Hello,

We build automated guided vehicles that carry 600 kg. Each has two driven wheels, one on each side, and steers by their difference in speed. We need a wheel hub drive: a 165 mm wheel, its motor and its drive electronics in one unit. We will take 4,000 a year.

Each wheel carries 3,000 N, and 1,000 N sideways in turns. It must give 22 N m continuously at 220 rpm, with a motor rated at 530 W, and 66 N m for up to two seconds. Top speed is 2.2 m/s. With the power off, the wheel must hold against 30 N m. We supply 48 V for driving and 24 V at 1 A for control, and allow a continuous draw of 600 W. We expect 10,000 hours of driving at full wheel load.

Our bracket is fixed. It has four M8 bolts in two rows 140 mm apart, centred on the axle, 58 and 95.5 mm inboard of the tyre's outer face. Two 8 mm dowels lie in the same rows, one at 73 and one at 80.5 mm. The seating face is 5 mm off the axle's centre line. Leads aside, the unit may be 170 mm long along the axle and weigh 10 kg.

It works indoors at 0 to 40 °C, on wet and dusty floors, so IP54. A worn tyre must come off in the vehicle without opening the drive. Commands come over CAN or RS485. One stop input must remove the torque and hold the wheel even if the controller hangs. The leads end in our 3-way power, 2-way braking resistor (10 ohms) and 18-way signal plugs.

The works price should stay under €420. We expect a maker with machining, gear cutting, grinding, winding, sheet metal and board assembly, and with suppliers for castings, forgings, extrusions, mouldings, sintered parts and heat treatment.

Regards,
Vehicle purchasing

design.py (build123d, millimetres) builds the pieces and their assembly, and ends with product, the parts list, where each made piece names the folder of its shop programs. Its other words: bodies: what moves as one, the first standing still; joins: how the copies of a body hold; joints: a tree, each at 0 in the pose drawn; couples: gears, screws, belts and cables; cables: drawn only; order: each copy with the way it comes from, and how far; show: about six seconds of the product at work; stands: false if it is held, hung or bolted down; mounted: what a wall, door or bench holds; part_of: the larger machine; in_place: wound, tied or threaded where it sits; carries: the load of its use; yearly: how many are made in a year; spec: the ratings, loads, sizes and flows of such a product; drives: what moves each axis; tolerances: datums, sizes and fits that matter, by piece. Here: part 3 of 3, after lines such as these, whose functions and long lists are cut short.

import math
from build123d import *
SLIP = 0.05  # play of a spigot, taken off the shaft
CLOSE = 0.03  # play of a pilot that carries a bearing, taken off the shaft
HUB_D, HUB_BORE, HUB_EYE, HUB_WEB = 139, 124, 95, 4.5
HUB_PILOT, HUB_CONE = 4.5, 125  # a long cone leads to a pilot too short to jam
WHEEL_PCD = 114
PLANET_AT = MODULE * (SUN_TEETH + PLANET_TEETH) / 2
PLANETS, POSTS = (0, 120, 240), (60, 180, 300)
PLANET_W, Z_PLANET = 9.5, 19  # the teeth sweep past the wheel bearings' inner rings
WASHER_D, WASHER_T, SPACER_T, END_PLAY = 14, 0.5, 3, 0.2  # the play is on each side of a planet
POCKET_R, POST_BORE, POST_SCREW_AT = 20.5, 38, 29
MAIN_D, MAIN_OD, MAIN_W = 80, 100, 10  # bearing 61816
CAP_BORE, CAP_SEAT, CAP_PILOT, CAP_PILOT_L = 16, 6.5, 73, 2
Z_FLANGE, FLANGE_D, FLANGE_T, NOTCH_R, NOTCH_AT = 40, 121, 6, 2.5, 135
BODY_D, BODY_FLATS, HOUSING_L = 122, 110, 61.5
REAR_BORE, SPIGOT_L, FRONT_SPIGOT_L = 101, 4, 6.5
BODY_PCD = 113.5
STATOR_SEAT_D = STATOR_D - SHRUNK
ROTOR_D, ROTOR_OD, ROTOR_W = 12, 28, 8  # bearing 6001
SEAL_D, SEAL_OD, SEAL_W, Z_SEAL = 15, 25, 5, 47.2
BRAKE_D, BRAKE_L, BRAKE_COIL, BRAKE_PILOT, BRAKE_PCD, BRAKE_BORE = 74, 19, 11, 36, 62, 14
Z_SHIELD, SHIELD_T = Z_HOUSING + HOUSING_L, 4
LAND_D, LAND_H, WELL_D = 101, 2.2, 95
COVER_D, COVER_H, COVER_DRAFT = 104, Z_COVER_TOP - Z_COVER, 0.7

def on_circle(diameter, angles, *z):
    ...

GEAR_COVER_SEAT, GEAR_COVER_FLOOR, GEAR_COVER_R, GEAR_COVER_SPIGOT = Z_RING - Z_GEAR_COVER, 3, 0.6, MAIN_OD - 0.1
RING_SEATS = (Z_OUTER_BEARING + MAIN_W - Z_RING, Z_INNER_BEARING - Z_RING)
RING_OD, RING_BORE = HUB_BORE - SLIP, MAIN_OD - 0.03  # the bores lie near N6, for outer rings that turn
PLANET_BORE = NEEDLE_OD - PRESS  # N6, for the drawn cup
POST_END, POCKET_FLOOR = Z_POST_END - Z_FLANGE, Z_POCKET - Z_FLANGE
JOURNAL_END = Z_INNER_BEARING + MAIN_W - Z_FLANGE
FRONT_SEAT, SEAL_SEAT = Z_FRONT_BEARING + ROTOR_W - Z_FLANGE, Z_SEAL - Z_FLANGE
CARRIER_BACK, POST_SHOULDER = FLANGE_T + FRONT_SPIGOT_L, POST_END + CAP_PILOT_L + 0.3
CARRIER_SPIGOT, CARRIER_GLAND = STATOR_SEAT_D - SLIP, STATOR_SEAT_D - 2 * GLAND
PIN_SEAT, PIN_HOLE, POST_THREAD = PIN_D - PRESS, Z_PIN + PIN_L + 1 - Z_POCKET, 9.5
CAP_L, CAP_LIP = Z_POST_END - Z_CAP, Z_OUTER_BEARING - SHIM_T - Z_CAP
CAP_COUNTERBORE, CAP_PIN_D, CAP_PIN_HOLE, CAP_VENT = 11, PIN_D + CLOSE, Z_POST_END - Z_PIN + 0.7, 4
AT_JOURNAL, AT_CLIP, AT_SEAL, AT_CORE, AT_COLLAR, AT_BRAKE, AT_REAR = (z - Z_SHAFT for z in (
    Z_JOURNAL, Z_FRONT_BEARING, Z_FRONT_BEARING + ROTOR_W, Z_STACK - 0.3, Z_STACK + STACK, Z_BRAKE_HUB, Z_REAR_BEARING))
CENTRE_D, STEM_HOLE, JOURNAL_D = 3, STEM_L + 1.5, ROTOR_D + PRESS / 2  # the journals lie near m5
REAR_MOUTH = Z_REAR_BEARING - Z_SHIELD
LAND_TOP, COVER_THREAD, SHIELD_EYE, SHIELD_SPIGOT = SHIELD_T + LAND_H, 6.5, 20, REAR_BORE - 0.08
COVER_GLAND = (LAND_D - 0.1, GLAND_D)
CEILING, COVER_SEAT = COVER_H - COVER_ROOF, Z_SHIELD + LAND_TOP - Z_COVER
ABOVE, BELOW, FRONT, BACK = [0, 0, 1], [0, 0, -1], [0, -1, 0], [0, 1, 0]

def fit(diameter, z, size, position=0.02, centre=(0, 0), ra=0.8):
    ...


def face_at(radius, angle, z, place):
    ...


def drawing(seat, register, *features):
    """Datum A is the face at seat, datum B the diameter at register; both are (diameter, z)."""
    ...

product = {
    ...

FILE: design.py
    "tolerances": {
        "Carrier": drawing((BODY_PCD, FLANGE_T), (CARRIER_SPIGOT, CARRIER_BACK - 2), fit(CARRIER_SPIGOT, CARRIER_BACK - 2, "h6", 0.03, ra=1.6), fit(CARRIER_GLAND, FLANGE_T + 2, "h9", 0.05, ra=1.6),
                           fit(MAIN_D, JOURNAL_END - 2, "h6", 0.03), fit(CAP_PILOT - CLOSE, POST_END + 1, "h6", 0.03, ra=1.6), fit(ROTOR_OD, FRONT_SEAT - 2, "H7"),
                           fit(SEAL_OD, SEAL_SEAT + 2, "H8", 0.05), *[fit(PIN_SEAT, POCKET_FLOOR + 2, "H6", 0.015, p) for p in on_circle(2 * PLANET_AT, PLANETS)],
                           face_at(POST_BORE / 2 + 3, POSTS[0], POST_END, 0.05), face_at(PLANET_AT + WASHER_D / 2 - 1, 0, POCKET_FLOOR, 0.05)),
        "Carrier cap": drawing((CAP_PILOT - 5, CAP_L), (CAP_PILOT, CAP_L + 1), fit(CAP_PILOT, CAP_L + 1, "H6", 0.03, ra=1.6), fit(MAIN_D, CAP_L - 2, "h6", 0.03),
                               *[fit(CAP_PIN_D, CAP_L - 2, "H7", 0.015, p) for p in on_circle(2 * PLANET_AT, PLANETS)]),
        "Ring gear": drawing((HUB_BORE - 4, 0), (RING_BORE, RING_SEATS[0] - 2), *[fit(RING_BORE, z, "JS6") for z in (RING_SEATS[0] - 2, RING_SEATS[1] + 2)],
                             fit(RING_OD, 1.5, "h6")),
        "Planet gear": drawing((WASHER_D, 0), (PLANET_BORE, PLANET_W / 2), fit(PLANET_BORE, PLANET_W / 2, "H6"), face_at(WASHER_D / 2, 0, PLANET_W, 0.02)),
        "Rotor shaft": drawing((SEAL_D - 2, AT_SEAL), (JOURNAL_D, AT_SEAL - 2), *[fit(JOURNAL_D, z, "js5", ra=0.4) for z in (AT_SEAL - 2, AT_REAR + 2)]),
        "Wheel hub": drawing((HUB_EYE + 4, HUB_WEB), (HUB_BORE, HUB_WEB + HUB_PILOT / 2), fit(HUB_BORE, HUB_WEB + HUB_PILOT / 2, "H7", 0.05, ra=1.6)),
        "Gear cover": drawing((WHEEL_PCD + 5, GEAR_COVER_SEAT), (GEAR_COVER_SPIGOT, GEAR_COVER_SEAT + 0.3), fit(GEAR_COVER_SPIGOT, GEAR_COVER_SEAT + 0.3, "h8", 0.05, ra=1.6)),
        "Motor housing": drawing((BODY_PCD, 0), (STATOR_SEAT_D, SPIGOT_L), fit(STATOR_SEAT_D, SPIGOT_L, "H7", ra=1.6), fit(REAR_BORE, HOUSING_L - SPIGOT_L, "H7", 0.03, ra=1.6)),
        "End shield": drawing((BODY_PCD, 0), (SHIELD_SPIGOT, -SPIGOT_L / 2), fit(ROTOR_OD, REAR_MOUTH + 2, "H7", 0.03), fit(SHIELD_SPIGOT, -SPIGOT_L / 2, "h7", 0.03, ra=1.6),
                              fit(BRAKE_PILOT - SLIP, REAR_MOUTH + 2, "h7", 0.05, ra=1.6), fit(COVER_GLAND[0], SHIELD_T + 1, "h8", 0.1, ra=1.6)),
        "Driver cover": drawing((COVER_D - 1, 0), (LAND_D, COVER_SEAT / 2), fit(LAND_D, COVER_SEAT / 2, "H9", 0.1, ra=1.6)),
    },
    "carries": [{"on": ["Tread-1"], "newtons": 3000, "way": FRONT}],
    "spec": {"grams": 9000, "volts": 48, "watts": 600, "ip": 54, "celsius": [0, 40], "rpm": 2000,
             "loads": [{"on": "Wheel hub-1", "newtons": 1000, "way": BELOW}, {"joint": "wheel", "newton_metres": 66}]},
}
